**Kick-off: folding six-rotor camera drone with gimbal**

Film rental houses and aerial crews want a drone that carries a cinema camera, packs into a van or onto a flight, and can be repaired from spares. We will build a folding hexacopter with a three-axis stabilised gimbal hung below it, 50 a year. Build cost should stay under €9,000 without camera, lens and video link.

What crews need:
- Payload 6.8 kg including the gimbal, of which the camera set may be 3.7 kg. Take-off mass 15 kg at most.
- Full lift at least 1.7 times the loaded weight.
- At least 10 minutes of hover. They own 22.2 V chargers, and airlines refuse batteries above 160 Wh each.
- No more than 1.8 m across the turning blades. With the gimbal off, it folds into a case 600 x 600 x 650 mm inside.
- Endless pan, tilt 100° and roll 40° each way from level, and 150°/s on every axis.
- At most a tenth of the rotors' shaking may reach the gimbal in hover.
- One loose fastening must not drop the gimbal or camera.
- Unfolding and hanging the gimbal take bare hands only.

The usual camera body is 120 mm wide, 124 long and 120 high. It has two 1/4-20 threads 30 mm apart in its base, an M5 thread on top and a 14.8 V supply. Lens motors clamp on 15 mm rods at 60 mm centres.

It flies outdoors in dry, dusty weather, from 0 to 40 °C. Crews launch from and land in their own cradle, so it needs no legs.

We are a small machining shop with mills and lathes. We have no extraction for carbon-fibre dust, and 50 a year won't pay for moulds.

# The design

**What the aircraft has to carry**

Without wires, the pieces add up to 14.7 kg at take-off with a 3.3 kg camera set, and to 15.1 kg with one of 3.7 kg. Six rotors of 44 N, leaning 6°, lift 263 N, which is 1.78 times 15.1 kg. At full lift the payload therefore pulls about 119 N (6.8 kg x 9.81 x 1.78). Each boom brings its hinge 44 N x 402 mm = 17.7 N m.

**Decisions**

1. **Propellers of 457 mm.** With 106 mm between neighbouring discs, the blades span 1,581 mm. The 1.8 m limit would allow about 533 mm propellers, but the booms would grow by some 70 mm and bend 1.7 times as far. Hovering at full payload takes about 0.51 N m per rotor (0.9 N m x 24.7/44). The direct-drive motor gives 0.6 N m continuously and 1.4 N m at peak, against 0.9 N m at full thrust.

2. **Booms fold down.**
   - Folding sideways by 90° leaves boom ends 476 mm from the centre, a 950 mm circle. Folding up would put thrust on the lock: 17.7 N m over 30 mm is 590 N on a removable pin, and its play would shake the rotor.
   - With the pivot below, thrust presses the root sleeve on two set screws 26 mm above it, 340 N each. They are adjusted until the lock pin has no play.
   - The hinge turns on a 5 mm hardened stainless pin in acetal bushes. The sleeve's heel is a cam that presses 0.9 mm into rubber pads as the boom folds, to brake its fall.

3. **Boom tubes of phenolic laminate, 28 mm with a 1 mm wall.**
   - We can't cut carbon. Aluminium of this size would add about 0.3 kg over six booms.
   - At the sleeve's mouth, 44 N x 346 mm / 553 mm³ gives 28 MPa. Stiffness is the price: at 8 GPa the tip rises about 10 mm at full thrust.
   - A dowel at the root and a key in the wire slot set the rotor's angle, so it doesn't depend on the gluer's eye.
   - The 6° rise lifts the rotors 42 mm further out of the picture and costs 0.5% of the lift.

4. **A hub of two 2 mm plates.** Their middles are 44 mm apart, so a boom's moment becomes 400 N in each plate. Milled hinge blocks join them with eight M3 screws each. The power board and flight controller lie between the plates, over a 50 mm hole for cooling air.

5. **Packs and payload share one set of isolators.**
   - Deck, packs and gimbal form one mass of about 9.7 kg, tied through the hub by three posts, on six silicone bobbins of 19 N/mm. It sinks 0.8 mm and bounces at 17 Hz. At the hover's 78 Hz about 5% passes, damping ignored.
   - Isolating only the 6.8 kg payload on the same bobbins would give 21 Hz.
   - The deck stands on the bobbins from above, so a torn bobbin can't drop the payload.

6. **Four packs of 5 Ah.** Ten minutes at about 2,500 W takes 417 Wh. Two packs holding that would each exceed 160 Wh; four hold 111 Wh each. They sit on top, clear of the camera's view, on sleds that slide in by hand. The satellite receiver and compass stand 170 mm behind them, away from their current.

7. **A gimbal with direct drive, balanced by sliding.**
   - Gears would add backlash to the picture. Without them the motors must not carry weight, so camera plate, saddle, bars and pan rod all slide. On tilt, 1 mm of error with 4.2 kg costs only 0.04 N m.
   - The table gives the torque to reach 150°/s in 0.1 s, with estimated inertias.

| Axis | Inertia, kg m² | Needed, N m | Motor peak, N m | Bearings |
|---|---|---|---|---|
| Pan | 0.06 | 1.6 | 2.3 | two 6805 |
| Roll | 0.03 | 0.8 | 2.3 | two 6805 |
| Tilt | 0.02 | 0.5 | 1.4 | two 6803 each side |

   - Pan and roll share one motor design, which keeps the cost down. The cage is held on both sides; a single tilt pod would take its whole load as an overhang.
   - The 20 mm pan rod sees 119 N x 37 mm at the arm's face, 9.5 MPa.
   - Roll and tilt end on rubber pads at 48° and 120°.

8. **Two holds at each release.** A 36 mm spigot is clamped by a hand screw, and a cross pin lies in its groove with 1.5 mm of overlap. A stop on the pan rod's end keeps the arm in a slack clamp. A sprung pin does the same for the camera plate.

9. **Wires through the joints.**
   - Two power and three signal wires run inside each boom, with slack at the hinge. A 30 A slow fuse guards each.
   - The speed controller lies under its motor, on a heat-conducting pad.
   - Slip rings carry the gimbal's supply. The pan ring takes 22 A, against 19 A with all drives at peak.
   - The gimbal has its own 14.8 V pack, free of the rotors' current.

**How the shop makes it**

- Routed phenolic sheet: hub plates, deck, payload plate, outrigger and covers. Flat outlines need no tooling.
- Sawn phenolic tube: booms, yoke tubes, cage posts and bars. Glued joints leave 0.15 mm on the diameter.
- Milled aluminium: hinge blocks, sleeves, pods, arm and beam. The beam's and arm's pocket corners of 4.2 and 5.2 mm suit the cutters. Root sleeves and propeller hubs are 7075, most others 6061.
- Turned aluminium and stainless: lift, pan and roll motor housings, and shafts. The motor can's bearing and stator seats are cut in one chucking.
- Printed nylon: hatches, pack tray, sleds, holster and the caps of booms, tilt pods and sensor, where snaps and hollows would need moulds.
- Bought: motor kits, blades in matched pairs, bearings, slip rings, bobbins, lock pins, packs and radios.

**Order of assembly**

1. Build the lift motors. Bond and dowel tube to sleeve, draw the wires through as the pod goes on, then add the motor.
2. Screw hinge blocks and boards to the lower plate. Pin in the booms and plug them in.
3. Close the hub, then add deck, posts and payload plate.
4. Build the gimbal, with the yoke curing on a ground bar through both tilt shafts.
5. Fit the camera to the gimbal, hang it, and balance tilt, roll and pan.
6. Slide in the packs, test without blades, unplug the packs, then fit the propellers.

For service, a boom comes off with its lock pin, one clip, its hinge pin and two plugs, reached by opening the hub.

**Check against the brief**

- Payload 6.8 kg: missed by the motors, the rest to be tested. Only boom tube and pan rod are worked out above, and at this load the motors hover above their power rating, though within their torque.
- Mass: missed, 15.1 kg fully loaded before wires; to be weighed. The 6 Ah packs would bring it to 15.64 kg and stronger motors, at some 0.33 kg (6 x 177 g x 0.31), to 15.97 kg, where the rotors lift only 1.68 times the weight. So about 1 kg must be saved elsewhere before they go in, or 1.3 kg for ten minutes' hover at 40 °C, plus whatever wires, switches and converter weigh.
- Lift: missed in the heat. On paper it is 1.78 times before wires, and stays above 1.7 up to 15.7 kg, which leaves 0.6 kg for the wires. At 40 °C the same speed gives 1.64 times (1.78 x 288/313), so the stronger motors must turn the propellers about 2% faster there, at 6,430 rpm, to reach 1.7; thrust to be tested.
- Hover: missed. At full payload 20 Ah at 114 A lasts 10.5 minutes to empty, or 8.4 with a fifth kept in reserve. Four packs of 6 Ah, 133 Wh each, would give 9.6 at 15.64 kg, and 10.3 once the aircraft is down to 15 kg (24 Ah x 0.8 at 112 A). That is 3% to spare on an estimated current, but air at 40 °C takes 4% more (√(313/288)), which leaves 9.9. The aircraft must therefore come down to about 14.7 kg, and still be timed in the heat. The packs add about 0.54 kg, which must first be saved elsewhere, and need a larger tray.
- Batteries: met by the flight packs, 22.2 V and 111 Wh. Missed by the gimbal's 14.8 V pack, which needs a charger of its own. A 22.2 V pack with a 14.8 V converter for the 19 A peak would cure that.
- Span: met, 1,581 mm.
- Case: met, about 530 mm across and 565 mm high.
- Camera fit: met. The cage is drawn round a body of 120 x 124 x 120 mm, with two 1/4-20 screws 30 mm apart, an M5 knob on top and a 14.8 V lead; the 15 mm rods stand 60 mm apart.
- Camera movement: ranges met, with endless pan; motors are rated for 180°/s. Acceleration to be tested.
- Vibration: about 5% by calculation; to be tested.
- Second hold: met at release, pan rod and camera plate; other joints have several screws, or glue with a dowel or screw. The cage's posts and bars are only glued, but four posts share the camera and the bars are trapped between their clamps.
- Bare hands: met for unfolding and hanging, with ringed lock pins, a hand screw and two plugs. Balancing roll and pan needs a hex key.
- Dry, dusty use at 0 to 40 °C: to be tested. The gimbal has narrow gaps but no seals, and the hub's cooling holes let dust in: they need a filter mesh, and the boards a coating.
- Cost: not costed; parts and shop hours must be added up against the €9,000 before release. Stock tube and sheet, printed nylon and the shared gimbal motor serve it.

Weak spots, none of which I accept:
- With about 0.5 kg at its tip, a boom bends at roughly 15 Hz, close to the isolators' 17 Hz. This is the first thing to test. Unless the two prove not to feed each other, the booms need a stiffer 28 mm tube, which would fit the same sockets; aluminium's 0.3 kg would have to be saved too.
- Hover draws about 420 W per motor at full payload, a fifth above its 350 W rating. A burnt-out motor can drop the aircraft on someone, so it must be rated for 460 W, a tenth above a 15 kg hover (416 W), to cover hot air and an estimated current.
- Unplugging the packs is the only hard isolation, and they must be charged as a set. A full pack plugged in beside an empty one can start a fire, and hands pass the blades to reach the plugs. Each pack needs a switch on the power board that closes only with equal voltages and a latched arming key, reached from below the blades, and can't open while the rotors turn.

The model that follows has none of these changes yet; motors, packs, switches, converter, boom tubes, dust protection, costing and the weight to be saved all hold up its release.

design.py (build123d, millimetres) builds the pieces and their assembly, and ends with product, the parts list, where each made piece names the folder of its shop programs. Its other words: bodies: what moves as one, the first standing still; joins: how the copies of a body hold; joints: a tree, each at 0 in the pose drawn; stops: copies that meet at the end of a range; order: each copy with the way it comes from, and how far; show: about six seconds of the product at work; stands: false if it is held, hung or bolted down; yearly: how many are made in a year; spec: the ratings, loads, sizes and flows of such a product; drives: what moves each axis; tools: tool points with their payload; balances: it walks, flies, swims or balances; harnesses: wires and cables with their ends, holds and runs, cut to length. Part 1 of 4:

FILE: design.py
"""Folding cinema hexacopter with an underslung three-axis gimbal."""
import math
from collections import namedtuple

from build123d import *


ADD, CUT, KEEP = Mode.ADD, Mode.SUBTRACT, Mode.INTERSECT
UP, DOWN, RIGHT, LEFT, AFT, FORE = (0, 0, 1), (0, 0, -1), (1, 0, 0), (-1, 0, 0), (0, 1, 0), (0, -1, 0)
SIDES, SIX = (1, -1), range(6)
PITCH = {2: 0.4, 2.5: 0.45, 3: 0.5, 4: 0.7, 5: 0.8}  # ISO 261 coarse
Bore = namedtuple("Bore", "kind d depth way at")  # kind: through, blind, reamed, threaded (right through), tapped (blind)
Turned = namedtuple("Turned", "outside inside", defaults=[()])  # corners (diameter, z, chamfer), z rising


def polar(radius, angle):
    return radius * math.cos(math.radians(angle)), radius * math.sin(math.radians(angle))


def spun(points, angle):
    c, s = polar(1, angle)
    return [(x * c - y * s, x * s + y * c, *rest) for x, y, *rest in points]


def around(points, count, start=0):
    return [p for k in range(count) for p in spun(points, start + 360 * k / count)]


def corners(x, y):
    return [(x, y), (-x, y), (-x, -y), (x, -y)]


def both_sides(half):
    """An outline from its half on the +x side."""
    return half + [(-x, *rest) for x, *rest in reversed(half)]


def bores(kind, d, depth, way, places, z=None):
    return [Bore(kind, d, depth, way, tuple(p) if z is None else (*p[:2], z)) for p in places]


# ---------------------------------------------------------------- axes and pose
HOVER = 488.7  # the hub's middle above the antennas' tips
HINGE_R, DIHEDRAL, BOOM_REACH = 173, 6, 400
PIN_D, PIN_Z, PIN_LOBE, KEEL = 5, 15, 6, 10
ROTOR_PHASE = 12
PAN_POSE, ROLL_POSE, TILT_POSE, ROLL_RISE = -22, -8, -12, 7
PAN_FACE, GIMBAL_DROP, PAN_SETBACK, ROLL_FACE, TILT_FACE = -78, 247, 35, 169, 100
YOKE_SHIFT, CAMERA_X, CAMERA_SLIDE, BAR_DROP = 10.5, 7, 10.5, 4  # these bring the centre of mass onto the tilt, roll and pan axes
GLUE, SLIDE, SQUEEZE = 0.15, 0.1, 0.6  # on the diameter: the play of a bonded tube and of a clamped one, and a grommet's oversize
TUBE_WALL, CAGE_WALL = 2, 1.5
DOWEL_D, DOWEL_GRIP = 3, 0.02  # a dowel's hole is reamed so much under its size
STOP_PIN, STOP_PIN_IN, STOP_SLOT, STOP_PAD = (4, 10), 2.5, 5, (8, 3)  # roll and tilt end where a pin in an arc slot meets a rubber pad
ROLL_STOP_R, ROLL_STOP_WAY, ROLL_STOPS = 24.5, -90, (-48, 48)
TILT_STOP_R, TILT_STOPS = 20, (-120 - ROLL_RISE, 120 - ROLL_RISE)

# ---------------------------------------------------------------- hub
HUB_HALF, PLATE_T, HUB_FLAT, PLATE_TIP, HATCH_HALF = 21, 2, 141, 166.5, 40
HUB_TOP = HUB_HALF + PLATE_T
BLOCK_BACK, BLOCK_HALF, FORK_HALF, WEB_T, WEB_WINDOW, BLOCK_RECESS = 143, 23, 16, 6, 24, 4
HUB_OUTLINE = around([(PLATE_TIP, -BLOCK_HALF, 2), (PLATE_TIP, BLOCK_HALF, 2), *spun([(HUB_FLAT, -HATCH_HALF, 6), (HUB_FLAT, HATCH_HALF, 6)], 30)], 6)
BLOCK_SCREWS = [(x, s * 19.5) for x in (147.5, 162.5) for s in SIDES]
LOCK_GRIP, LOCK_SEAT = 45, (10, 1.1)  # the ball-lock pins' grip; diameter and depth of their handles' seats
STOP_SCREWS = [(s * 11.5, 11) for s in SIDES]  # (y, z): they take the thrust's moment, and are set until the lock pin has no play
# The sleeve's heel is a cam: folding presses it into two rubber pads, which brake the boom's fall and hold it folded with about 2.5 N m
HEEL_CAM, BRAKE_PAD, BRAKE_PADS = 0.9, (10, 4), [(s * 9.5, -PIN_Z) for s in SIDES]
WEB_FACE, WEB_BACK, BRAKE_SEAT = -PIN_LOBE - HEEL_CAM - 0.3, -PIN_LOBE - WEB_T, -PIN_LOBE - BRAKE_PAD[1]
BLOCK_BORES = [*bores("reamed", PIN_D, 2 * BLOCK_HALF, FORE, [(0, BLOCK_HALF, s * PIN_Z) for s in SIDES]), Bore("blind", *LOCK_SEAT, FORE, (0, BLOCK_HALF, PIN_Z)),
               *bores("threaded", 4, WEB_FACE - WEB_BACK, LEFT, [(WEB_FACE, *p) for p in STOP_SCREWS]), *bores("blind", BRAKE_PAD[0] + GLUE, WEB_FACE - BRAKE_SEAT, LEFT, [(WEB_FACE, *p) for p in BRAKE_PADS])]
BLOCK_FIXINGS = [Bore("tapped", 3, 7, (0, 0, -s), (x - HINGE_R, y, s * HUB_HALF)) for s in SIDES for x, y in BLOCK_SCREWS]
HATCH_BOSS, HATCH_PANEL, HATCH_WING, HATCH_WALL, HATCH_H = 131, 135, 50, 1.5, HUB_HALF - 0.1
HATCH_FACETS = [(137, -HATCH_H), (145, -1), (145, 15), (141, HATCH_H)]
HATCH_SCREWS = around([(HATCH_BOSS, 0)], 6, 30)
TAPPING_PILOT = 2.3
ISOLATORS = around([(120, 0)], 6)
TIES = around([(78, 0)], 3, 30)
STACK_POSTS, TONGUE_POST = around([(35, 0)], 3, 30), (0, 66)
POWER_R, POWER_TONGUE, POWER_Z, POWER_T = 60, (27, 98), -17, 2
CONTROLLER_R, CONTROLLER_Z, BOARD_T, THIN_BOARD_T = 42, 3, 1.6, 1.2
LEAD_WINDOW = (0, 88, 62, 24)  # x, y, width, depth
# An outrigger holds the satellite unit and its compass 170 mm aft of the packs, which then hide no sky above 22 degrees
GNSS_X, GNSS_Y, GNSS_TIE, GNSS_HOLE, OUTRIGGER_T, OUTRIGGER_ROOT = -25, 238, 175, (-40, 110), 3, 122  # aside, out of the way of a lock pin
OUTRIGGER_SCREWS = [(GNSS_X + s * 12, OUTRIGGER_ROOT) for s in SIDES]
OUTRIGGER_HOLES = OUTRIGGER_SCREWS + [(GNSS_X + s * 4, GNSS_TIE) for s in SIDES]
SERVICE_AT, SERVICE_D, SERVICE_L = polar(76, 15), 12, 10  # the flight controller's USB-C socket, M12 x 1
RECEIVER_R, RECEIVER_WAY, SIGNAL_HOLE = 84, 322, polar(78, 210)
HOLSTER_WAY, HOLSTER_X, HOLSTER_HALF, HOLSTER_H, HOLSTER_WALL = 240, (79.5, 116.5), 45, 52, 2
HOLSTER_SCREWS = [(98, s * 30) for s in SIDES]
GIMBAL_PACK = (31.4, 84, 41.4)
HOLSTER_PLAY, HOLSTER_FLARE, HOLSTER_BARB, HOLSTER_PAD = 1.2, 1.2, 2.4, (24, 30, 3)  # room to swell; the foam pad takes up the pack's length

# Isolators, deck and flight packs
DECK_R, DECK_Z, DECK_T = 138, 42, 3
DECK_TOP = DECK_Z + DECK_T
ISOLATOR_D, ISOLATOR_H, ISOLATOR_THREAD = 15, DECK_Z - HUB_TOP, 5.5  # 9.7 kg on 6 x 19 N/mm sink 0.8 mm: 17 Hz, against the rotors' 75 to 105 Hz
GEL_D, GEL_H, GEL_THREAD = 7, 8, 4  # the flight controller's mounts: 35 Hz
PAYLOAD_TOP, PAYLOAD_T = -43, 5
TIE_L, STACK_L = DECK_Z - PAYLOAD_TOP, CONTROLLER_Z - GEL_H - POWER_Z - POWER_T
TIE_POST, STACK_POST = Turned([(8, 0, 0.4), (8, TIE_L, 0.4)]), Turned([(6, 0, 0.3), (6, STACK_L, 0.3)])
TIE_POST_BORES = [Bore("tapped", 4, 8, UP, (0, 0, 0)), Bore("tapped", 4, 8, DOWN, (0, 0, TIE_L))]
STACK_POST_BORES = [Bore("threaded", 3, STACK_L, DOWN, (0, 0, STACK_L))]
PACK, PACK_PITCH, PACK_SOCKET_Z = (45, 138, 52), 46.2, 39
PACK_X = [(k - 1.5) * PACK_PITCH for k in range(4)]
COMB_T, COMB_HOLES = 4, [(14 * (k - 1.5), 0) for k in range(4)]
TRAY_HALF, TRAY_FLOOR, TRAY_WALL, TRAY_SCREWS = 95, 2.5, 2.5, corners(101, 30)
PACK_RAIL, RAIL_NOSE, RAIL_TAPER = both_sides([(7, 0), (9.5, 3)]), -42, 12
SLED_T, SLED_HALF, SLED_RUNNER, SLED_PLAY = 4.5, 69, 13, 0.3  # each pack is taped on a sled, so its own size doesn't bear on rail or barb
TONGUE_HALF, TONGUE_Y, TONGUE_GAP, BARB = 6.5, (-75, -46), 1.2, 1.6

# ---------------------------------------------------------------- booms
BOOM_D, BOOM_WALL, SOCKET_FLOOR, SLEEVE_END, SLEEVE_D, LUG_END, LUG_HALF = 28, 1, 14, 54, 34, 10, 15.1
GROMMET_D, GROMMET_X, BUSH_D, FLUTE_R, FLUTE_DEPTH, KEEL_HALF = 21, (7, 13), 7, 6, 1.2, 6
PIVOT_XZ, LOCK_XZ = spun([(0, -PIN_Z), (0, PIN_Z)], -DIHEDRAL)
SLEEVE_BORES = [Bore("reamed", d, 2 * LUG_HALF, FORE, (x, LUG_HALF, z)) for d, (x, z) in ((BUSH_D, PIVOT_XZ), (PIN_D, LOCK_XZ))]
SLEEVE_SOCKET = [Bore("through", GROMMET_D, SLEEVE_END + 8, LEFT, (SLEEVE_END, 0, 0)), Bore("blind", BOOM_D + GLUE, SLEEVE_END - SOCKET_FLOOR, LEFT, (SLEEVE_END, 0, 0))]
TUBE_DOWEL_L, TUBE_DOWEL_X, TUBE_DOWEL_Z = 6, 24, -18.5  # through the keel into the tube, it sets the rotor upright
SLEEVE_DOWEL = [Bore("reamed", DOWEL_D - DOWEL_GRIP, 9, UP, (TUBE_DOWEL_X, 0, -22))]
HINGE_BUSH = Turned([(10, -0.8), (10, 0), (BUSH_D + 0.05, 0), (BUSH_D + 0.05, 8, 0.3)], [(5.05, -0.8), (5.05, 8)])
PIN_GRIP, PIN_FIT, CLIP_GROOVE = 2 * BLOCK_HALF + 0.1, PIN_D - 0.03, 0.75
HINGE_PIN = Turned([(PIN_FIT, -2.5, 0.4), (PIN_FIT, -CLIP_GROOVE), (4, -CLIP_GROOVE), (4, 0), (PIN_FIT, 0), (PIN_FIT, PIN_GRIP), (4, PIN_GRIP), (4, PIN_GRIP + CLIP_GROOVE),
                    (PIN_FIT, PIN_GRIP + CLIP_GROOVE), (PIN_FIT, PIN_GRIP + 2.5, 0.4)])  # DIN 6799 grooves
STOP_X, STOP_Z = PLATE_TIP - HINGE_R, PIN_Z - HUB_TOP
FOLD = KEEL - 90 - math.degrees(math.atan2(STOP_Z, STOP_X) - math.acos((PIN_LOBE + HEEL_CAM) / math.hypot(STOP_X, STOP_Z)))  # the keel meets the lower plate
CUFF_X, LEAD_Z, LEADS_D = (295, 330), 18, 7.7

# Pods: x from the rotor axis, z from the boom's axis
POD_X, POD_HALF, POD_WALL, POD_BOTTOM, POD_FLOOR, POD_TOP, LID_T = (-54, 36), 16.5, 2, 9.5, 15.5, 24.5, 1.5
POD_SCREWS, EAR_R = corners(14, 19.5), 4
CRADLE_X, CRADLE_R, CRADLE_TOP, CRADLE_EAR = (-36, 32), 16, POD_BOTTOM, 5
POD_BORE = BOOM_D + GLUE  # tray and cradle are screwed face to face and bonded round the tube
WIRE_SLOT = (-3.5, 47, 14)  # middle, length, width: for the wires and the speed controller's capacitors
KEY_PLAY, KEY_WALL, KEY_H, POD_GROMMET_X = 0.05, 1.2, 5, (-63, -57)  # a key lines the slots of tray and tube, and locks the one to the other
TUBE_BORES = [Bore("through", DOWEL_D + KEY_PLAY, BOOM_D, DOWN, (TUBE_DOWEL_X - SOCKET_FLOOR, 0, BOOM_D / 2))]
BOOM_L = BOOM_REACH + CRADLE_X[1] - SOCKET_FLOOR
ESC_X, ESC_HALF, PAD_T, ESC_SCREWS = (-51, 33), 14, 0.5, [(-13, 11), (28, -11)]
TRAY_BORES = [*bores("through", 3.2, POD_TOP - POD_BOTTOM, DOWN, POD_SCREWS, POD_TOP), *bores("threaded", 2, POD_FLOOR - POD_BOTTOM, DOWN, ESC_SCREWS, POD_FLOOR)]
CRADLE_BORES = bores("through", 3.2, CRADLE_TOP - CRADLE_EAR, DOWN, POD_SCREWS, CRADLE_TOP)
LIGHT_Z, LIGHT_LENS, LIGHT_BOARD = 17.5, (26, 15, 7), (22, 12)

# Lift motors: z from the pod's lid
LIFT_BEARING, LIFT_BEARING_Z = (8, 10.6, 16, 5), (3, 19.5)  # 688: bore, inner ring, outside, width
BASE_T, BELL_D, BELL_TOP, BELL_CEILING, STATOR_LEADS = 4.5, 76, 31, 25, (-32, 0, 4.2)
MOTOR_BASE = Turned([(56, 0, 0.5), (56, BASE_T, 1), (25, BASE_T), (25, 11), (21.94, 11), (21.94, 24.5, 0.5)],
                    [(15.99, 0, 0.4), (15.99, 8), (14, 8), (14, 19.5), (15.99, 19.5), (15.99, 24.5, 0.3)])
MOTOR_BASE_BORES = bores("threaded", 3, BASE_T, UP, POD_SCREWS, 0)
MOTOR_BELL = Turned([(BELL_D, 8.5, 0.3), (BELL_D, 26), (BELL_D - 2, 27), (28, 29), (28, BELL_TOP, 0.5)],
                    [(73.6, 8.5, 0.3), (73.6, 21), (72, 21), (72, BELL_CEILING), (8, BELL_CEILING), (8, BELL_TOP, 0.3)])
HUB_SCREWS = [(0, s * 10.2) for s in SIDES]
BELL_BORES = [*bores("threaded", 3, BELL_TOP - BELL_CEILING, DOWN, HUB_SCREWS, BELL_TOP), *bores("through", 10, 4, DOWN, around([(25, 0)], 6), 29)]
SHAFT_SLIDE, SHAFT_PRESS, SHAFT_HEAD, SHIM_T = 7.99, 8.03, 9.95, 0.5  # thrust goes from the bell to the head, and from the clip to the lower bearing
MOTOR_SHAFT = Turned([(SHAFT_SLIDE, 0.6, 0.4), (SHAFT_SLIDE, 2.1), (7.6, 2.1), (7.6, 3), (SHAFT_SLIDE, 3), (SHAFT_SLIDE, BELL_CEILING - SHIM_T), (SHAFT_PRESS, BELL_CEILING), (SHAFT_PRESS, BELL_TOP),
                      (SHAFT_HEAD, BELL_TOP), (SHAFT_HEAD, 35.5, 0.4)])  # DIN 471 groove
BEARING_GAP = (LIFT_BEARING_Z[0] + LIFT_BEARING[3], LIFT_BEARING_Z[1])
BEARING_SPACER = Turned([(10, z) for z in BEARING_GAP], [(8.1, z) for z in BEARING_GAP])

# Propellers: z from the top of the bell
PROP_D, PROP_PITCH, BLADE_PIVOT, ROOT_D, ROOT_T, WASHER_T, EDGE_LAND, CAMBER = 457, 152, 17, 20, 5, 0.5, 0.7, 0.052  # 44 N and 0.9 N m at 6300 rpm, hover at 4700
BAR_L, BAR_W, FOOT_L, FOOT_T, BAR_Z, BUMPER_D, STRAP_T = 48, 14, 28, 3, (6, 11), 10, 3
BLADE_Z, STRAP_Z = BAR_Z[1] + WASHER_T + ROOT_T / 2, BAR_Z[1] + 2 * WASHER_T + ROOT_T
BLADE_BOLTS = [(s * BLADE_PIVOT, 0) for s in SIDES]
# A blade pulls 650 N at full speed. It swings on a sleeve that is let into hub and strap, in double shear; the bolt only clamps the sleeve
PIVOT_D, PIVOT_SEAT = 6, 1.5
PIVOT_Z = (BAR_Z[1] - PIVOT_SEAT, STRAP_Z + PIVOT_SEAT)
BLADE_SLEEVE = Turned([(PIVOT_D - 0.03, z, 0.2) for z in PIVOT_Z], [(4.1, z) for z in PIVOT_Z])
PROP_HUB_BORES = [*bores("through", 3.2, FOOT_T, DOWN, HUB_SCREWS, FOOT_T), *bores("blind", PIVOT_D, PIVOT_SEAT, DOWN, BLADE_BOLTS, BAR_Z[1]),
                  *bores("through", 4.2, BAR_Z[1] - BAR_Z[0], DOWN, BLADE_BOLTS, BAR_Z[1]), Bore("blind", 10, 5.5, UP, (0, 0, 0))]
STRAP_BORES = [*bores("blind", PIVOT_D, PIVOT_SEAT, UP, BLADE_BOLTS, 0), *bores("through", 4.2, STRAP_T, UP, BLADE_BOLTS, 0)]
BLADE_START = 3.5
BLADE_ROWS = [(8, -8, 4.6, 0), (10, -12, 4.4, 0.4), (13, -18, 4.4, 0.82), (15, -23, 4.1, 1), (16, -25, 3.8, 1), (16.5, -26, 3.5, 1), (16.5, -25.5, 3.3, 1), (16, -24.5, 3.1, 1),
              (15, -23, 2.9, 1), (14, -21, 2.6, 1), (12.5, -19, 2.4, 1), (11, -17, 2.1, 1), (9, -14.5, 1.9, 1), (6, -12, 1.6, 1), (1, -9, 1.2, 1)]  # leading edge, trailing edge, thickness, share of pitch angle and camber
BLADE_SWING = (-115.3, 126.3)  # until the shank meets the hub's bumper

# ---------------------------------------------------------------- gimbal motors: z from the output face, cables leave toward +x
Motor = namedtuple("Motor", "bearing seats stator rotor shield board")  # stator and rotor: outside, bore, from, to
LARGE = Motor((25, 28.8, 37, 7), (1, 30), (69, 42, 9, 27), (41, 30.06, 11, 25), 38.5, 42.5)  # 6805
SMALL = Motor((17, 19.9, 26, 5), (1, 25.5), (50, 30, 7, 25), (29, 19.56, 9, 23), 32, 36)  # 6803
SHAFT_END, PILOT, WAVE_T, SPACER_L, MAGNET = -3, 2, 0.5, 4, (22, 15.06, 2.5)
DRIVE_D, DRIVE_HOLE, DRIVE_SCREWS, PHASES = 48, 10, [(0, s * 21.2) for s in SIDES], (-21.7, 0)
CAN_D, CAN_L, CAN_FLANGE, HAT_D, HAT_END, HAT_FLOOR, CABLE_SLOT = 80, 30, 2.5, 56, 55.5, 3, 12
CAP_Z = CAN_L + CAN_FLANGE
CAN_SCREWS, OUTPUT_SCREWS = around([(37.25, 0)], 6, 30), around([(9.4, 0)], 4, 45)
MOTOR_CAN = Turned([(60, 0, 0.5), (60, 5.5), (CAN_D - 4, 6.5), (CAN_D, 8.5), (CAN_D, CAN_L, 0.3)],
                   [(33, 0, 0.3), (33, 1), (36.98, 1), (36.98, 8, 0.3), (66, 8), (66, 9), (69.06, 9), (69.06, CAN_L, 0.3)])
MOTOR_CAN_BORES = bores("tapped", 2.5, 6, DOWN, CAN_SCREWS, CAN_L)
END_SHIELD = Turned([(69, 28.5, 0.3), (69, CAN_L), (CAN_D, CAN_L, 0.3), (CAN_D, CAP_Z, 0.3), (52.9, CAP_Z), (52.9, CAP_Z + 1.5), (50, CAP_Z + 3), (50, LARGE.shield, 0.3)],
                    [(65, 28.5), (65, CAN_L), (37.02, CAN_L, 0.3), (37.02, 37.5), (33, 37.5), (33, LARGE.shield)])  # its bearing floats on a wave washer
END_SHIELD_BORES = [*bores("through", 2.7, CAN_FLANGE, DOWN, CAN_SCREWS, CAP_Z),
                    *bores("threaded", 2, LARGE.shield - CAN_L, DOWN, DRIVE_SCREWS, LARGE.shield), Bore("through", 4.5, LARGE.shield - CAN_L, DOWN, (*PHASES, LARGE.shield))]
HOLLOW_SHAFT = Turned([(24.95, SHAFT_END, 0.3), (24.95, 0), (25.01, 0.5), (25.01, 8), (28, 8), (28, 9), (33, 9), (33, 11), (30, 11), (30, 25), (28, 27), (28, 30), (25.01, 30), (25.01, 38, 0.3), (15, 38), (15, 40.5, 0.3)],
                      [(12.5, SHAFT_END, 0.3), (12.5, 40.5)])
HOLLOW_SHAFT_BORES = bores("tapped", 3, 7, UP, OUTPUT_SCREWS, SHAFT_END)
MOTOR_CAP = Turned([(CAN_D, CAP_Z, 0.3), (CAN_D, CAP_Z + CAN_FLANGE, 0.3), (HAT_D, CAP_Z + CAN_FLANGE), (HAT_D, HAT_END, 1.5)], [(53, CAP_Z, 0.3), (53, HAT_END - HAT_FLOOR), (0, HAT_END - HAT_FLOOR)])
SLIP_D, SLIP_Z, TILT_SLIP_Z = 12.5, (6, 36), (7, 26)  # capsule slip rings: their bore, and where the capsule's and the rotor's leads leave

YOKE_TUBE_D, YOKE_TUBE_Y, YOKE_TUBE_X = 20, (38, 106), 114
TILT_D, TILT_L, TILT_FLANGE, TILT_END, IDLER_END, TAIL_END, TAIL_W, DUCT_X, DUCT_D = 58, 27, 2, 45.5, 41.5, 56, 26, 32, 9
TUBE_Z, TILT_CAP_Z = YOKE_TUBE_X - TILT_FACE, TILT_L + TILT_FLANGE
TILT_SCREWS, TILT_OUTPUT_SCREWS, TILT_SCREW_Z = around([(27, 0)], 4, 45), around([(5.9, 0)], 4, 45), 34
TILT_BORE = [(23, 0), (23, 1), (25.99, 1), (25.99, 6), (47, 6), (47, 7), (50.06, 7), (50.06, TILT_L)]
TILT_HOUSING_BORES = [*bores("tapped", 2, 6, DOWN, TILT_SCREWS, TILT_L), Bore("blind", DUCT_D, TILT_L - TUBE_Z + 2, DOWN, (DUCT_X, 0, TILT_L)),
                      Bore("blind", YOKE_TUBE_D + GLUE, TAIL_END - YOKE_TUBE_Y[0], LEFT, (TAIL_END, 0, TUBE_Z)), Bore("blind", 16, TAIL_END - DUCT_X + 2, LEFT, (TAIL_END, 0, TUBE_Z))]
# Dowels clock both tilt pods to the beam, and the yoke cures with a ground 6.5 mm bar through both tilt shafts
YOKE_DOWEL_Y, BEAM_DOWEL_L = (YOKE_TUBE_Y[0] + 10, YOKE_TUBE_Y[1] - 10), 10
TAIL_DOWEL = [Bore("reamed", DOWEL_D - DOWEL_GRIP, 4, AFT, (YOKE_DOWEL_Y[0], -TAIL_W / 2, TUBE_Z))]
YOKE_TUBE_BORES = [Bore("through", DOWEL_D + KEY_PLAY, YOKE_TUBE_D, LEFT, (YOKE_TUBE_D / 2, 0, y - YOKE_TUBE_Y[0])) for y in YOKE_DOWEL_Y]
TILT_SHIELD_BORES = [*bores("through", 2.2, TILT_FLANGE, DOWN, TILT_SCREWS, TILT_CAP_Z), Bore("through", DUCT_D, TILT_FLANGE, DOWN, (DUCT_X, 0, TILT_CAP_Z)),
                     *bores("threaded", 2, 6.5, DOWN, DRIVE_SCREWS, SMALL.shield), Bore("through", 4.5, 6.5, DOWN, (*PHASES, SMALL.shield))]
TILT_SHAFT = Turned([(16.95, SHAFT_END, 0.3), (16.95, 0), (17.01, 0.5), (17.01, 6), (19.5, 6), (19.5, 7), (22, 7), (22, 9), (19.5, 9), (19.5, 25.5, 0.3), (17.01, 25.5), (17.01, 31.5, 0.3), (15, 31.5), (15, 34, 0.3)],
                    [(6.5, SHAFT_END), (6.5, TILT_SLIP_Z[0]), (SLIP_D, TILT_SLIP_Z[0]), (SLIP_D, 34)])
TILT_SHAFT_BORES = bores("tapped", 2.5, 7, UP, TILT_OUTPUT_SCREWS, SHAFT_END)

# Quick release: z from the socket's mouth
SPIGOT_D, SOCKET_H, SOCKET_HALF, CATCH_Y, CATCH_Z, SLIT, LUG = 36, 24, 23, 19, 9, 1.5, 7
SOCKET_Z = PAYLOAD_TOP - PAYLOAD_T - SOCKET_H
SOCKET_SCREWS, SOCKET_CLAMP_Y = corners(17, 17)[:3], -30
DOWEL_L, DOWEL_DEPTH, DOWEL_AT = 8, 5, SOCKET_SCREWS[1]  # it sets the gimbal's heading and takes the pan motor's torque
SOCKET_BORES = [*bores("tapped", 4, 8, DOWN, SOCKET_SCREWS, SOCKET_H), Bore("reamed", PIN_D, 2 * SOCKET_HALF, LEFT, (SOCKET_HALF, CATCH_Y, CATCH_Z)),
                Bore("blind", *LOCK_SEAT, LEFT, (SOCKET_HALF, CATCH_Y, CATCH_Z)), Bore("reamed", DOWEL_D - DOWEL_GRIP, DOWEL_DEPTH, UP, (*DOWEL_AT, 0)),
                Bore("through", 4.5, LUG - SLIT / 2, LEFT, (LUG, SOCKET_CLAMP_Y, SOCKET_H / 2)), Bore("threaded", 4, LUG - SLIT / 2, LEFT, (-SLIT / 2, SOCKET_CLAMP_Y, SOCKET_H / 2))]
SPIGOT = Turned([(40, -5), (66, -2), (66, 0, 0.4), (SPIGOT_D - 0.04, 0), (SPIGOT_D - 0.04, CATCH_Z - 2.6), (32.7, CATCH_Z - 2.6), (32.7, CATCH_Z + 2.6), (SPIGOT_D - 0.04, CATCH_Z + 2.6), (SPIGOT_D - 0.04, 22, 1)],
                [(25, -5, 0.3), (25, -5 + PILOT), (11, -5 + PILOT), (11, 1), (28, 1), (28, 22, 0.5)])
SPIGOT_BORES = [*bores("through", 3.2, 4, UP, OUTPUT_SCREWS, -5 + PILOT), Bore("through", DOWEL_D + 0.2, 5, UP, (*DOWEL_AT, -5))]
THUMB_SCREW = Turned([(4, -14, 0.5), (4, -1.5), (3, -1.5), (3, 0), (8, 0), (8, 2), (12, 2, 0.5), (12, 9, 0.8)])
RELEASE_KNOB = (16, 34, 44)  # diameter, from, to: out beyond the payload plate and the pan motor, where fingers reach round it
RELEASE_SCREW = Turned([*THUMB_SCREW.outside[:4], (7, 0), (7, RELEASE_KNOB[1]), *[(RELEASE_KNOB[0], z, 0.8) for z in RELEASE_KNOB[1:]]])

# ---------------------------------------------------------------- pan arm: (y, z) from the tilt axis
ARM_HALF, ARM_WALL, ARM_FLOOR, COVER_T, ARM_FRONT, ARM_TOP = 22, 2, 2.5, 1.5, 72, 206
ROD_D, ROD_Y, ROD_Z, CLAMP_HALF, CLAMP_L = 20, (-12, 94), 177, 16, 44
CLAMP_TOP, CLAMP_SCREWS, BALANCE_SCREWS = GIMBAL_DROP - HAT_END - ROD_Z, corners(12.5, 12.5), [(22.5, s * 12) for s in SIDES]
PAN_CLAMP_BORES = [Bore("reamed", ROD_D + SLIDE, CLAMP_L, FORE, (0, CLAMP_L / 2, 0)), *bores("tapped", 3, 6.5, DOWN, CLAMP_SCREWS, CLAMP_TOP),
                   *bores("through", 4.5, LUG - SLIT / 2, UP, BALANCE_SCREWS, -LUG), *bores("threaded", 4, LUG - SLIT / 2, UP, BALANCE_SCREWS, SLIT / 2)]
PAN_CAP_BORES = bores("through", 3.2, HAT_FLOOR, UP, CLAMP_SCREWS, HAT_END - HAT_FLOOR)
# A screw through arm and rod backs their bond; a dowel in the clamp runs in the rod's keyway and keeps the arm upright while it is balanced
ROD_SCREW_Y, ROD_KEYWAY = 83, (14, 42)
CLAMP_KEY = [Bore("reamed", DOWEL_D - DOWEL_GRIP, 7, RIGHT, (-CLAMP_HALF, 0, 0))]
ROD_BORES = [Bore("through", 4.1, ROD_D, RIGHT, (-ROD_D / 2, 0, ROD_SCREW_Y - ROD_Y[0]))]
ROD_STOP = Turned([(23, -9, 1.5), (23, 0, 0.5), (15.7, 0), (15.7, 8, 0.5)], [(13, -9, 1), (13, -5), (0, -5)])
HANGER_Y, HANGER_T, FOOT_Z, HEEL_T = ROLL_FACE + CAP_Z + CAN_FLANGE, 6, (41.5, 74), 12  # along and square to the roll axis
FOOT_SCREWS, FOOT_DUCT, LOOM_HOLE = [(z, s * 14) for z in (48, 68) for s in SIDES], 64, 11
ARM_BACK = [(ARM_FRONT, ARM_TOP, 3), (143, ARM_TOP, 14), (174, 168, 30), (191, 116, 30), *spun([(HANGER_Y, FOOT_Z[1]), (HANGER_Y, FOOT_Z[0]), (171, FOOT_Z[0])], ROLL_RISE)]
ARM_THROAT = [(139, 133), (ARM_FRONT, 163)]
ARM_SCREWS = [(80, 201), (141, 201), (172, 160), (122, 152), (156, 115), (190, 100), (170, 68), (99, 178)]
ARM_DUCT_Z = 197
ARM_BORES = [*bores("tapped", 2.5, 5.5, LEFT, [(ARM_HALF - COVER_T, *p) for p in ARM_SCREWS]), Bore("blind", ROD_D + GLUE, ROD_Y[1] - ARM_FRONT, AFT, (0, ARM_FRONT, ROD_Z)),
             Bore("through", 12, 26, AFT, (0, ARM_FRONT, ARM_DUCT_Z)),
             Bore("through", 4.1, ARM_HALF - COVER_T - ROD_D / 2 + 1, LEFT, (ARM_HALF - COVER_T, ROD_SCREW_Y, ROD_Z)), Bore("tapped", 4, ARM_HALF - ROD_D / 2 + 1.5, RIGHT, (-ARM_HALF, ROD_SCREW_Y, ROD_Z))]
GCU, GCU_AT, GCU_LEAN, GCU_SCREWS = (62, 29), (146, 160), -52, [(-28, 11), (28, -11)]
GCU_BORES = bores("threaded", 2, ARM_FLOOR, RIGHT, [(-ARM_HALF, GCU_AT[0] + y, GCU_AT[1] + z) for y, z in spun(GCU_SCREWS, GCU_LEAN)])
FOOT_WAY = (0, *polar(-1, ROLL_RISE))
FOOT_BORES = [*bores("tapped", 4, 7, FOOT_WAY, [(x, *spun([(HANGER_Y, z)], ROLL_RISE)[0]) for z, x in FOOT_SCREWS]),
              Bore("through", 12, HEEL_T + 1, FOOT_WAY, (0, *spun([(HANGER_Y, FOOT_DUCT)], ROLL_RISE)[0]))]
HANGER_BORES = [*bores("through", 2.7, HANGER_T, DOWN, CAN_SCREWS, HANGER_T), *bores("through", 4.3, HANGER_T, DOWN, FOOT_SCREWS, HANGER_T), Bore("through", LOOM_HOLE, HANGER_T, DOWN, (FOOT_DUCT, 0, HANGER_T))]

# ---------------------------------------------------------------- roll yoke
BEAM_HALF, BEAM_FLOOR, BEAM_LEG, BEAM_FRONT, BEAM_BACK, LEG_HALF = 17, 1.5, 84, 146, ROLL_FACE - 1, 12.5
BEAM_TOP, LEG_IN, LEG_OUT = BEAM_HALF - COVER_T, YOKE_TUBE_X - LEG_HALF, YOKE_TUBE_X + LEG_HALF
BEAM_OUTLINE = both_sides([(LEG_IN, BEAM_FRONT, 50), (LEG_IN, BEAM_LEG, 2), (LEG_OUT, BEAM_LEG, 2), (LEG_OUT, 146, 6), (62, BEAM_BACK, 20)])
BEAM_ROOM = both_sides([(72, BEAM_FRONT + 2, 40), (101, 124, 30), (105, 109, 4.2), (LEG_OUT - 2, 109, 4.2), (LEG_OUT - 2, 144.5, 4.2), (62, BEAM_BACK - 2, 18), (36, BEAM_BACK - 2, 6), (24, BEAM_BACK - 6, 6)])
GRIP_D, GRIPS = 10, both_sides([(LEG_OUT + 4.3, 98 + 12 * k) for k in range(4)])
BEAM_SCREWS = both_sides([(122.5, 112), (122, 143), (40, 164), (104.5, 104), (98, 123)])
BEAM_BORES = [*bores("tapped", 2.5, 5.5, DOWN, BEAM_SCREWS, BEAM_TOP),
              *bores("blind", YOKE_TUBE_D + GLUE, YOKE_TUBE_Y[1] - BEAM_LEG, AFT, [(s * YOKE_TUBE_X, BEAM_LEG, 0) for s in SIDES]),
              *bores("blind", 10, 30, AFT, [(s * YOKE_TUBE_X, BEAM_LEG, 0) for s in SIDES]),
              *bores("through", 6, 2, AFT, [(YOKE_SHIFT + x, BEAM_FRONT, z) for x, z in OUTPUT_SCREWS]),
              Bore("blind", 25, PILOT, FORE, (YOKE_SHIFT, BEAM_BACK, 0)), Bore("through", LOOM_HOLE, 6, FORE, (YOKE_SHIFT, BEAM_BACK, 0)),
              *bores("through", 3.2, 4, FORE, [(YOKE_SHIFT + x, BEAM_BACK - PILOT, z) for x, z in OUTPUT_SCREWS]),
              Bore("reamed", STOP_PIN[0] - DOWEL_GRIP, 6, FORE, (YOKE_SHIFT - ROLL_STOP_R, BEAM_BACK, 0))]
BEAM_DOWELS = bores("reamed", DOWEL_D - DOWEL_GRIP, 8, UP, both_sides([(YOKE_TUBE_X, YOKE_DOWEL_Y[1])]), -BEAM_HALF)

# ---------------------------------------------------------------- cage and camera
CAGE_TUBE, POST_X, POST_ROOT, POST_TOP, POST_BOTTOM, TOP_BAR, LOW_BAR, BAR_HALF = 15, 88, 14, 102, -94, 92, -76, 78
CAGE_HUB_D, CAGE_HUB_BORE, CAGE_HUB_HALF, CAGE_HUB_Z, CAGE_HUB_FLOOR = 40, 22, 31, (-22, -1), -7
SENSOR_D, SENSOR_SCREWS, SENSOR_CAP_H = 36, [(s * 14.5, 0) for s in SIDES], 11.5
CAGE_HUB_BORES = [Bore("blind", 17, PILOT, DOWN, (0, 0, CAGE_HUB_Z[1])), Bore("through", 6.5, 6, DOWN, (0, 0, CAGE_HUB_Z[1])), *bores("through", 2.7, 4, DOWN, TILT_OUTPUT_SCREWS, SHAFT_END),
                  Bore("blind", CAGE_HUB_BORE, CAGE_HUB_FLOOR - CAGE_HUB_Z[0], UP, (0, 0, CAGE_HUB_Z[0])), *bores("tapped", 2, 5.5, UP, SENSOR_SCREWS, CAGE_HUB_Z[0]),
                  *[Bore("blind", CAGE_TUBE + GLUE, CAGE_HUB_HALF - POST_ROOT, (0, -s, 0), (0, s * CAGE_HUB_HALF, POST_X - TILT_FACE)) for s in SIDES],
                  Bore("reamed", STOP_PIN[0] - DOWEL_GRIP, CAGE_HUB_Z[1] - CAGE_HUB_Z[0], DOWN, (TILT_STOP_R, 0, CAGE_HUB_Z[1]))]
BAR_CLAMP_HALF, BAR_CLAMP_ARM, BAR_CLAMP_KNOB = 10, 27, -17
BAR_CLAMP_BORES = [Bore("reamed", CAGE_TUBE + SLIDE, 2 * BAR_CLAMP_HALF, DOWN, (0, 0, BAR_CLAMP_HALF)), Bore("blind", CAGE_TUBE + GLUE, BAR_CLAMP_ARM - POST_X + BAR_HALF, RIGHT, (-BAR_CLAMP_ARM, 0, 0)),
                   Bore("through", 4.5, LUG - SLIT / 2, RIGHT, (-LUG, BAR_CLAMP_KNOB, 0)), Bore("threaded", 4, LUG - SLIT / 2, RIGHT, (SLIT / 2, BAR_CLAMP_KNOB, 0))]
POST_CAP = Turned([(11.7, -7, 0.5), (11.7, 0), (17, 0, 0.4), (17, 5, 1.5)])
CAMERA_HALF, CAMERA_Y, CAMERA_Z, LENS_Z, LENS_Y, LENS_D = 60, (-19, 105), (-43, 77), 17, (-107, -75, -40), 84
MOUNT_D, MOUNT_EARS = 54, 64  # PL mount
DOVETAIL, DOVETAIL_HALF, PLATE_Z, PLATE_Y, PLATE_LAND = 60, 30, -54, (-20, 96), 1
SADDLE_HALF, SADDLE_FOOT, SADDLE_BOTTOM, JAW_X, JAW_Z, JAW_SCREW_Z, JAW_FLOOR = 16, 16, -90, (26, 34), (-67, -47), -59.5, PLATE_Z - 0.3
CAMERA_SCREWS, CAMERA_SLOT, CAMERA_SCREW_Z = (30, 60), (45, 60), -48  # 1/4-20 UNC
RAIL_X, RAIL_Z, RAIL_Y, BRIDGE_T = 30, -42, (-60, -20), 12  # 15 mm stub rods for lens motors, close under the barrel; they take no matte box
BRIDGE_SCREWS = [(s * 12, -48.5) for s in SIDES]
RADIO_SCREWS, RADIO_SCREW_Z = [(s * 5, 11) for s in SIDES], -64.5
SADDLE_CHEEK, SADDLE_SCREWS = -10, [(s * 11.5, LOW_BAR - 10.3) for s in SIDES]  # the saddle slides on its bar to balance the roll axis
SADDLE_BORES = [Bore("reamed", CAGE_TUBE + SLIDE, 2 * SADDLE_FOOT, LEFT, (SADDLE_FOOT, 0, LOW_BAR)), Bore("tapped", 4, 7, LEFT, (JAW_X[0] - 0.6, 0, JAW_SCREW_Z)),
                *bores("through", 3.4, -SADDLE_CHEEK - SLIT / 2, AFT, [(x, SADDLE_CHEEK, z) for x, z in SADDLE_SCREWS]), *bores("tapped", 3, 6.5, AFT, [(x, SLIT / 2, z) for x, z in SADDLE_SCREWS]),
                *bores("blind", 6, PLATE_Z - RADIO_SCREW_Z, DOWN, RADIO_SCREWS, PLATE_Z), *bores("through", 3.4, RADIO_SCREW_Z - SADDLE_BOTTOM, DOWN, RADIO_SCREWS, RADIO_SCREW_Z)]
JAW_BORES = [Bore("through", 4.5, JAW_X[1] - JAW_X[0], LEFT, (JAW_X[1], 0, JAW_SCREW_Z))]
CAMERA_PLATE_BORES = bores("tapped", 3, 7, AFT, [(x, PLATE_Y[0], z) for x, z in BRIDGE_SCREWS])
CATCH_AT, CATCH_D, CATCH_PIN, CATCH_OUT = (-15, 50), 6, 4, 2.5  # a sprung pin behind the saddle keeps a slack plate in until a finger lifts it
CATCH_BORE = [Bore("through", CATCH_D + SLIDE, CAMERA_Z[0] - PLATE_Z, DOWN, (*CATCH_AT, CAMERA_Z[0]))]
BRIDGE_BORES = [*bores("through", CAGE_TUBE + GLUE, BRIDGE_T, AFT, [(s * RAIL_X, -BRIDGE_T, RAIL_Z) for s in SIDES]),
                *bores("blind", 6, 2, AFT, [(x, -BRIDGE_T, z) for x, z in BRIDGE_SCREWS]), *bores("through", 3.2, BRIDGE_T, AFT, [(x, -BRIDGE_T, z) for x, z in BRIDGE_SCREWS])]
SHOE_Y, SHOE_HALF, SHOE_TOP, SHOE_SEAT, SHOE_SOLE = -15, 10, 10, -9, CAMERA_Z[1] - TOP_BAR
SHOE_SLOT, SHOE_TRAVEL = 5.5, 16  # the knob follows the camera as its plate slides to balance the tilt axis
CAMERA_TOP_Y = -10  # the knob's thread in the camera
SHOE_BORES = [Bore("reamed", CAGE_TUBE + SLIDE, 2 * SHOE_HALF, LEFT, (SHOE_HALF, 0, 0))]
TOP_KNOB = Turned([(5, -13, 0.6), (5, -2), (3.8, -2), (3.8, 0), (9, 0), (9, 22), (22, 22, 0.8), (22, 31, 1.2)])
RADIO_HALF, RADIO_Y, RADIO_H = 25, (-64, 56), 18
AERIAL_X, AERIAL_Z, AERIAL_KNEE, AERIAL_L, AERIAL_SPLAY, AERIAL_LEAN = (19, 7), -94, 25, 90, 38, 12
AERIAL_PLUG, AERIAL_WAY = (0, *polar(AERIAL_KNEE, AERIAL_LEAN)), (0, *polar(-1, AERIAL_LEAN))
CAMERA_POWER, CAMERA_VIDEO, CAMERA_AUX, CAMERA_LBUS = (-CAMERA_HALF, 72, -20), (48, 84, CAMERA_Z[0]), (-44, 84, CAMERA_Z[0]), (51, 46, CAMERA_Z[0])  # sockets
RADIO_SOCKETS = (22, SADDLE_BOTTOM - RADIO_H / 2)

# ---------------------------------------------------------------- supply, and where wires meet the boards
FLIGHT_VOLTS, HOVER_AMPS, GIMBAL_VOLTS, CAMERA_AMPS, DRIVE_AMPS = 22.2, 19, 14.8, 3.9, 0.6
LIFT_TORQUE, PHASE_AMPS = 0.6, 20  # what the lift motor's 350 W give without end, and the rms current in each of its leads
PACK_AMPS, GIMBAL_AMPS = 6 * HOVER_AMPS / 4, round(CAMERA_AMPS + 3 * DRIVE_AMPS, 1)
PACK_PADS = [[((k - 1.5) * 5.8, y) for k in range(4)] for y in (91.5, 84.5)]  # plus, minus
CONTROLLER_PORTS = {"power": 90, "satellites": 135, "gimbal": 210, "receiver": 330, "service": 15}
RECEIVER_PINS = ["+5V", "SBUS", None, None, "GND"]  # JST GH 5 in the order of Pixhawk's RC IN: the only five-way port, so no other lead mates with it
XT60_R = 47.5  # to the pins of the booms' sockets
ESC_INLET, ESC_HOLE, ESC_SIGNAL, ESC_LIGHT = [(-19, s * 3) for s in SIDES], 2.3, -14.5, 16
ESC_PHASES = (-47, 6.6)  # x, pitch
LIGHT_PADS = [(x, 3.6) for x in (-1.8, 0, 1.8)]
GCU_PORTS = {name: (-19.5 + 11 * k, 7.5) for k, name in enumerate(("feed", "pan", "roll", "tilt", "cage"))}
DRIVE_PADS = [(17, 2.1 * (k - 1.5)) for k in range(4)]
SENSOR_INLET, SENSOR_OUTLET = corners(1.1, 1.1), [(s * 1.25, -13) for s in SIDES]


# ---------------------------------------------------------------- features
def outline(points):
    """A polygon; a third number rounds that corner."""
    with BuildSketch(mode=Mode.PRIVATE) as shape:
        area = sum(a[0] * b[1] - a[1] * b[0] for a, b in zip(points, points[1:] + points[:1]))
        Polygon(*[p[:2] for p in (points if area > 0 else points[::-1])], align=None)
        for x, y, *radius in points:
            if radius:
                fillet(shape.vertices().sort_by_distance((x, y, 0))[0], radius[0])
    return shape.sketch


def slab(sketch, start, end, mode=ADD, plane=Plane.XY):
    extrude(plane.offset(start) * sketch, end - start, dir=plane.z_dir, mode=mode)


def block(x, y, z, radius=0, mode=ADD):
    """A box between pairs of limits, its upright edges rounded."""
    rounding = (radius,) if radius else ()
    slab(outline([(x[i], y[j], *rounding) for i, j in ((0, 0), (1, 0), (1, 1), (0, 1))]), min(z), max(z), mode)


def span(half, middle=0):
    return middle - half, middle + half


def boss(d, at, way, length, mode=ADD):
    with Locations(Plane(at, z_dir=way)):
        Cylinder(d / 2, length, align=(Align.CENTER, Align.CENTER, Align.MIN), mode=mode)


def tap_drill(bore):
    """Diameter and full depth of the hole under a thread."""
    return bore.d - PITCH[bore.d], bore.depth + 3 * PITCH[bore.d]


def drill(table):
    for bore in table:
        boss(bore.d, bore.at, bore.way, bore.depth, CUT)
        if bore.kind == "tapped":
            boss(tap_drill(bore)[0], bore.at, bore.way, tap_drill(bore)[1], CUT)


def section(profile):
    """The closed half section (radius, z) of a turned piece, with its chamfers."""
    low, high = profile.outside[0][1], profile.outside[-1][1]
    inside = list(profile.inside) or [(0, low)]
    inside += [(0, high)] if inside[-1][1] < high else []
    ring, points = [*profile.outside, *reversed(inside)], []
    for k, (d, z, *edge) in enumerate(ring):
        for other in (ring[k - 1], ring[(k + 1) % len(ring)]) if edge else ():
            step = Vector((other[0] - d) / 2, other[1] - z).normalized() * edge[0]
            points.append((d / 2 + step.X, z + step.Y))
        points += [] if edge else [(d / 2, z)]
    return points


def spin(profile, mode=ADD):
    revolve(Plane.XZ * outline(section(profile)), Axis.Z, mode=mode)


def turned(profile, table=()):
    with BuildPart() as piece:
        spin(profile)
        drill(table)
    return piece.part


def ring(outside, bore, start, end):
    with BuildPart() as piece:
        with BuildSketch(Plane.XY.offset(start)):
            Circle(outside / 2)
            Circle(bore / 2, mode=CUT)
        extrude(amount=end - start)
    return piece.part


def pierce(d, places):
    """Round holes in the sketch that is open."""
    with Locations(*places):
        Circle(d / 2, mode=CUT)


def stop_slot(radius, way, stops):
    """The arc slot for a stop pin in the face z = 0, with a pocket for a pad at each end."""
    beyond = 2 * math.degrees(math.asin((STOP_PIN[0] + STOP_PAD[0]) / 4 / radius))
    return [polar(radius, way + angle) for angle in (stops[0] - beyond, sum(stops) / 2, stops[1] + beyond)]


ROLL_SLOT, TILT_SLOT = stop_slot(ROLL_STOP_R, ROLL_STOP_WAY, ROLL_STOPS), stop_slot(TILT_STOP_R, 0, TILT_STOPS)


def cut_stop_slot(points):
    with BuildSketch(mode=Mode.PRIVATE) as slot:
        SlotArc(Edge.make_three_point_arc(*points), STOP_SLOT)
        with Locations(*points[::2]):
            Circle((STOP_PAD[0] + GLUE) / 2)
    slab(slot.sketch, 0, STOP_PAD[1], CUT)


def lead_window():
    with Locations(LEAD_WINDOW[:2]):
        RectangleRounded(*LEAD_WINDOW[2:], 6, mode=CUT)


# ---------------------------------------------------------------- hub
def hub_plate_sketch():
    with BuildSketch() as plate:
        add(outline(HUB_OUTLINE))
        pierce(3.2, around(BLOCK_SCREWS, 6) + HATCH_SCREWS)
        pierce(14, TIES)
    return plate.sketch


def make_lower_plate():
    with BuildPart() as piece:
        with BuildSketch():
            add(hub_plate_sketch())
            pierce(3.2, [*STACK_POSTS, TONGUE_POST, *spun(HOLSTER_SCREWS, HOLSTER_WAY)])
            pierce(10, [polar(RECEIVER_R, RECEIVER_WAY), SIGNAL_HOLE])
            pierce(SERVICE_D + 0.2, [SERVICE_AT])
            pierce(50, [(0, 0)])  # cooling air for the power board
            with PolarLocations(112, 3, 30):
                SlotOverall(66, 24, rotation=90, mode=CUT)
        extrude(amount=PLATE_T)
    return piece.part


def make_upper_plate():
    with BuildPart() as piece:
        with BuildSketch():
            add(hub_plate_sketch())
            pierce(4.3, ISOLATORS)
            pierce(3.2, OUTRIGGER_SCREWS)
            pierce(10, [GNSS_HOLE])
            pierce(112, [(0, 0)])  # reaches the flight controller
            lead_window()
        extrude(amount=PLATE_T)
    return piece.part

def make_hinge_block():
    back = BLOCK_BACK - HINGE_R
    with BuildPart() as piece:
        slab(outline([(back, -HUB_HALF), (PIN_LOBE, -HUB_HALF, PIN_LOBE), (PIN_LOBE, HUB_HALF, PIN_LOBE), (back, HUB_HALF)]), *span(BLOCK_HALF), plane=Plane.XZ)
        block((WEB_FACE, PIN_LOBE), span(FORK_HALF), span(HUB_HALF), mode=CUT)
        block((back, WEB_BACK), span(FORK_HALF), span(HUB_HALF), mode=CUT)
        boss(WEB_WINDOW, (-PIN_LOBE, 0, 0), LEFT, WEB_T, CUT)
        with BuildSketch(Plane.XZ.offset(BLOCK_HALF), Plane.XZ.offset(-BLOCK_HALF)):
            with Locations((back / 2 + 2, 0)):
                RectangleRounded(28, 20, 4.5)
        extrude(amount=BLOCK_RECESS, both=True, mode=CUT)
        drill(BLOCK_BORES + BLOCK_FIXINGS)
    return piece.part


def make_hatch():
    back = HATCH_PANEL - HATCH_WALL
    hollow = [(x - HATCH_WALL - 0.2, math.copysign(min(abs(z), HATCH_H - HATCH_WALL), z)) for x, z in HATCH_FACETS]
    with BuildPart() as piece:
        block((back, HATCH_PANEL), span(HATCH_WING), span(HATCH_H))
        slab(outline([(back, -HATCH_H), *HATCH_FACETS, (back, HATCH_H)]), *span(HATCH_HALF), plane=Plane.XZ)
        slab(outline([(back, hollow[0][1]), *hollow, (back, hollow[-1][1])]), *span(HATCH_HALF - HATCH_WALL), CUT, Plane.XZ)
        for s in SIDES:
            block((HATCH_BOSS - 4, HATCH_PANEL + 1.5), span(4), (s * 11, s * HUB_HALF), 2)
            boss(TAPPING_PILOT, (HATCH_BOSS, 0, s * HUB_HALF), (0, 0, -s), 10, CUT)
    return piece.part


def make_outrigger():
    with BuildPart() as piece:
        with BuildSketch():
            add(Pos(GNSS_X, 0) * outline(both_sides([(18, OUTRIGGER_ROOT - 6, 4), (18, HUB_FLAT, 10), (10, GNSS_Y - 26, 20), (15, GNSS_Y - 12, 6), (15, GNSS_Y + 12, 4)])))
            pierce(3.2, OUTRIGGER_HOLES)
        extrude(amount=OUTRIGGER_T)
    return piece.part


def disc(d, thickness):
    with BuildPart() as piece:
        boss(d, (0, 0, 0), UP, thickness)
    return piece.part


def make_brake_pad():
    return disc(*BRAKE_PAD)


def make_stop_pad():
    return disc(*STOP_PAD)


def make_tie_post():
    return turned(TIE_POST, TIE_POST_BORES)


def make_stack_post():
    return turned(STACK_POST, STACK_POST_BORES)


def make_deck():
    with BuildPart() as piece:
        with BuildSketch():
            add(outline(around([(DECK_R, 0, 3)], 6)))
            pierce(4.3, ISOLATORS + TIES)
            pierce(3.2, TRAY_SCREWS)
            lead_window()
            with Locations((0, -100)), GridLocations(36, 12, 2, 2):  # slots for strapping accessories down
                SlotOverall(30, 5, mode=CUT)
            with GridLocations(218, 0, 2, 1):
                SlotOverall(30, 5, rotation=90, mode=CUT)
            with Locations(*[(x, sum(TONGUE_Y) / 2 - 1.5) for x in PACK_X]):  # the tray's tongues dip into these
                RectangleRounded(2 * (TONGUE_HALF + TONGUE_GAP), TONGUE_Y[1] - TONGUE_Y[0], 2.5, mode=CUT)
            with GridLocations(50, 0, 2, 1):
                RectangleRounded(38, 84, 10, mode=CUT)
        extrude(amount=DECK_T)
    return piece.part


def make_lead_comb():
    with BuildPart() as piece:
        with BuildSketch():
            RectangleRounded(LEAD_WINDOW[2] + SQUEEZE, LEAD_WINDOW[3] + SQUEEZE, 6.3)
            pierce(9.2, COMB_HOLES)
            with Locations(*COMB_HOLES):
                Rectangle(3, LEAD_WINDOW[3], align=(Align.CENTER, Align.MAX), mode=CUT)
        extrude(amount=COMB_T)
    return piece.part


def make_pack_tray():
    end, inner = SLED_HALF + 0.4, TRAY_HALF - TRAY_WALL
    with BuildPart() as piece:
        block(span(TRAY_HALF), span(end + 3), (0, TRAY_FLOOR), 3)
        block(span(inner - 1), (end, end + TRAY_WALL), (0, TRAY_FLOOR + SLED_T - 0.5))
        for x in PACK_X:
            slab(Pos(x, TRAY_FLOOR) * outline(PACK_RAIL), -end, -RAIL_NOSE - RAIL_TAPER, plane=Plane.XZ)
            nose = [(u / 2, z * 0.7) for u, z in PACK_RAIL]
            loft([Plane.XZ.offset(-y) * Pos(x, TRAY_FLOOR) * outline(rail) for y, rail in ((RAIL_NOSE, nose), (RAIL_NOSE + RAIL_TAPER, PACK_RAIL))])
            # A tongue with a barb springs up in front of each pack.
            for s in SIDES:
                block((x + s * TONGUE_HALF, x + s * (TONGUE_HALF + TONGUE_GAP)), TONGUE_Y, (0, TRAY_FLOOR), mode=CUT)
            slab(outline([(TONGUE_Y[0], 0), (-end, 0), (-end, TRAY_FLOOR + BARB), (-end - 0.8, TRAY_FLOOR + BARB), (TONGUE_Y[0], TRAY_FLOOR)]), *span(TONGUE_HALF, x), plane=Plane.YZ)
        with BuildSketch():
            with GridLocations(PACK_PITCH, 62, 3, 2):
                RectangleRounded(20, 52, 5)
        extrude(amount=TRAY_FLOOR, mode=CUT)
        for x, y in TIES[:2]:
            boss(9, (x, y, 0), UP, TRAY_FLOOR, CUT)
        for s in SIDES:  # trussed cheeks
            cheek = sorted((s * inner, s * TRAY_HALF))
            slab(outline([(-58, 0), (58, 0), (34, 36, 5), (-34, 36, 5)]), *cheek, plane=Plane.YZ)
            for window in ([(-24, 7, 2), (24, 7, 2), (0, 30, 2)], [(-8, 31, 1), (-26, 31, 1), (-26, 13, 1)], [(8, 31, 1), (26, 31, 1), (26, 13, 1)]):
                slab(outline(window), *cheek, CUT, Plane.YZ)
        for x, y in TRAY_SCREWS:
            s = math.copysign(1, x)
            slab(outline([(s * inner, 0), (x + s * 4, 0), (x + s * 4, 10), (s * TRAY_HALF, 30), (s * inner, 30)]), *span(3.5, -y), plane=Plane.XZ)
            boss(TAPPING_PILOT, (x, y, 0), UP, 8, CUT)
    return piece.part


def make_pack_sled():
    groove = [(x + math.copysign(SLED_PLAY, x), z and z + SLED_PLAY) for x, z in PACK_RAIL]
    roof, mouth = groove[1][1], SLED_RUNNER - 1.5
    with BuildPart() as piece:
        block(span(PACK[0] / 2), span(SLED_HALF), (0, SLED_T), 2)
        for s in SIDES:
            block((s * SLED_RUNNER, s * (PACK[0] / 2 - 1.5)), span(SLED_HALF - 2), (0, roof), 2, CUT)
        slab(outline(groove), -SLED_HALF, 2 - RAIL_NOSE, CUT, Plane.XZ)
        slab(outline(both_sides([(groove[0][0] - 0.5, SLED_HALF - RAIL_TAPER), (mouth, SLED_HALF)])), 0, roof, CUT)
    return piece.part


def make_holster():
    (near, far), wall = HOLSTER_X, HOLSTER_WALL
    floor, middle = wall - HOLSTER_H, sum(HOLSTER_X) / 2
    mouth, tab = HOLSTER_HALF - wall - HOLSTER_PAD[2] - GIMBAL_PACK[1], -HOLSTER_HALF - 6
    wide, high = far - near - 2 * wall, GIMBAL_PACK[2] + HOLSTER_PLAY
    with BuildPart() as piece:
        slab(outline([(near, 0), (near, -HOLSTER_H, 1), (far, -HOLSTER_H, 1), (far, 0)]), *span(HOLSTER_HALF), plane=Plane.XZ)
        block((near + wall, far - wall), (-HOLSTER_HALF, HOLSTER_HALF - wall), (floor, floor + high), mode=CUT)
        loft([Plane.XZ.offset(HOLSTER_HALF - depth) * Pos(middle, floor + high / 2) * outline(corners(wide / 2 + flare, high / 2 + flare)) for depth, flare in ((0, HOLSTER_FLARE), (4, 0))], mode=CUT)
        block((near + wall, far - wall), span(24), (-6, 0), 3, CUT)
        for window in ([(-40, -46, 1), (-40, -13, 1), (-18, -13, 1)], [(-33, -46, 1), (-11, -13, 1), (22, -13, 2), (22, -46, 2)]):
            slab(outline(window), far - wall, far, CUT, Plane.YZ)
        block((near, near + wall), (-36, 0), (-30, -11), mode=CUT)  # for the plug
        for s in SIDES:  # a tongue with a barb keeps the pack in
            block(span(0.6, middle + s * 6), (-HOLSTER_HALF, -14), (-HOLSTER_H, floor), mode=CUT)
        slab(outline([(tab, -HOLSTER_H), (mouth + 4, -HOLSTER_H), (mouth + 4, floor), (mouth, floor), (mouth, floor + HOLSTER_BARB), (mouth - 0.8, floor + HOLSTER_BARB), (tab, floor - 1)]),
             *span(5.4, middle), plane=Plane.YZ)
        drill(bores("blind", TAPPING_PILOT, 6.8, DOWN, HOLSTER_SCREWS, 0))
    return piece.part


def make_payload_plate():
    with BuildPart() as piece:
        with BuildSketch():
            add(outline(around([(86, -8, 6), (86, 8, 6), (*polar(36, 60), 40)], 3, 30)))
            pierce(4.3, TIES + SOCKET_SCREWS)
            pierce(20, [(0, 0)])
        extrude(amount=PAYLOAD_T)
    return piece.part
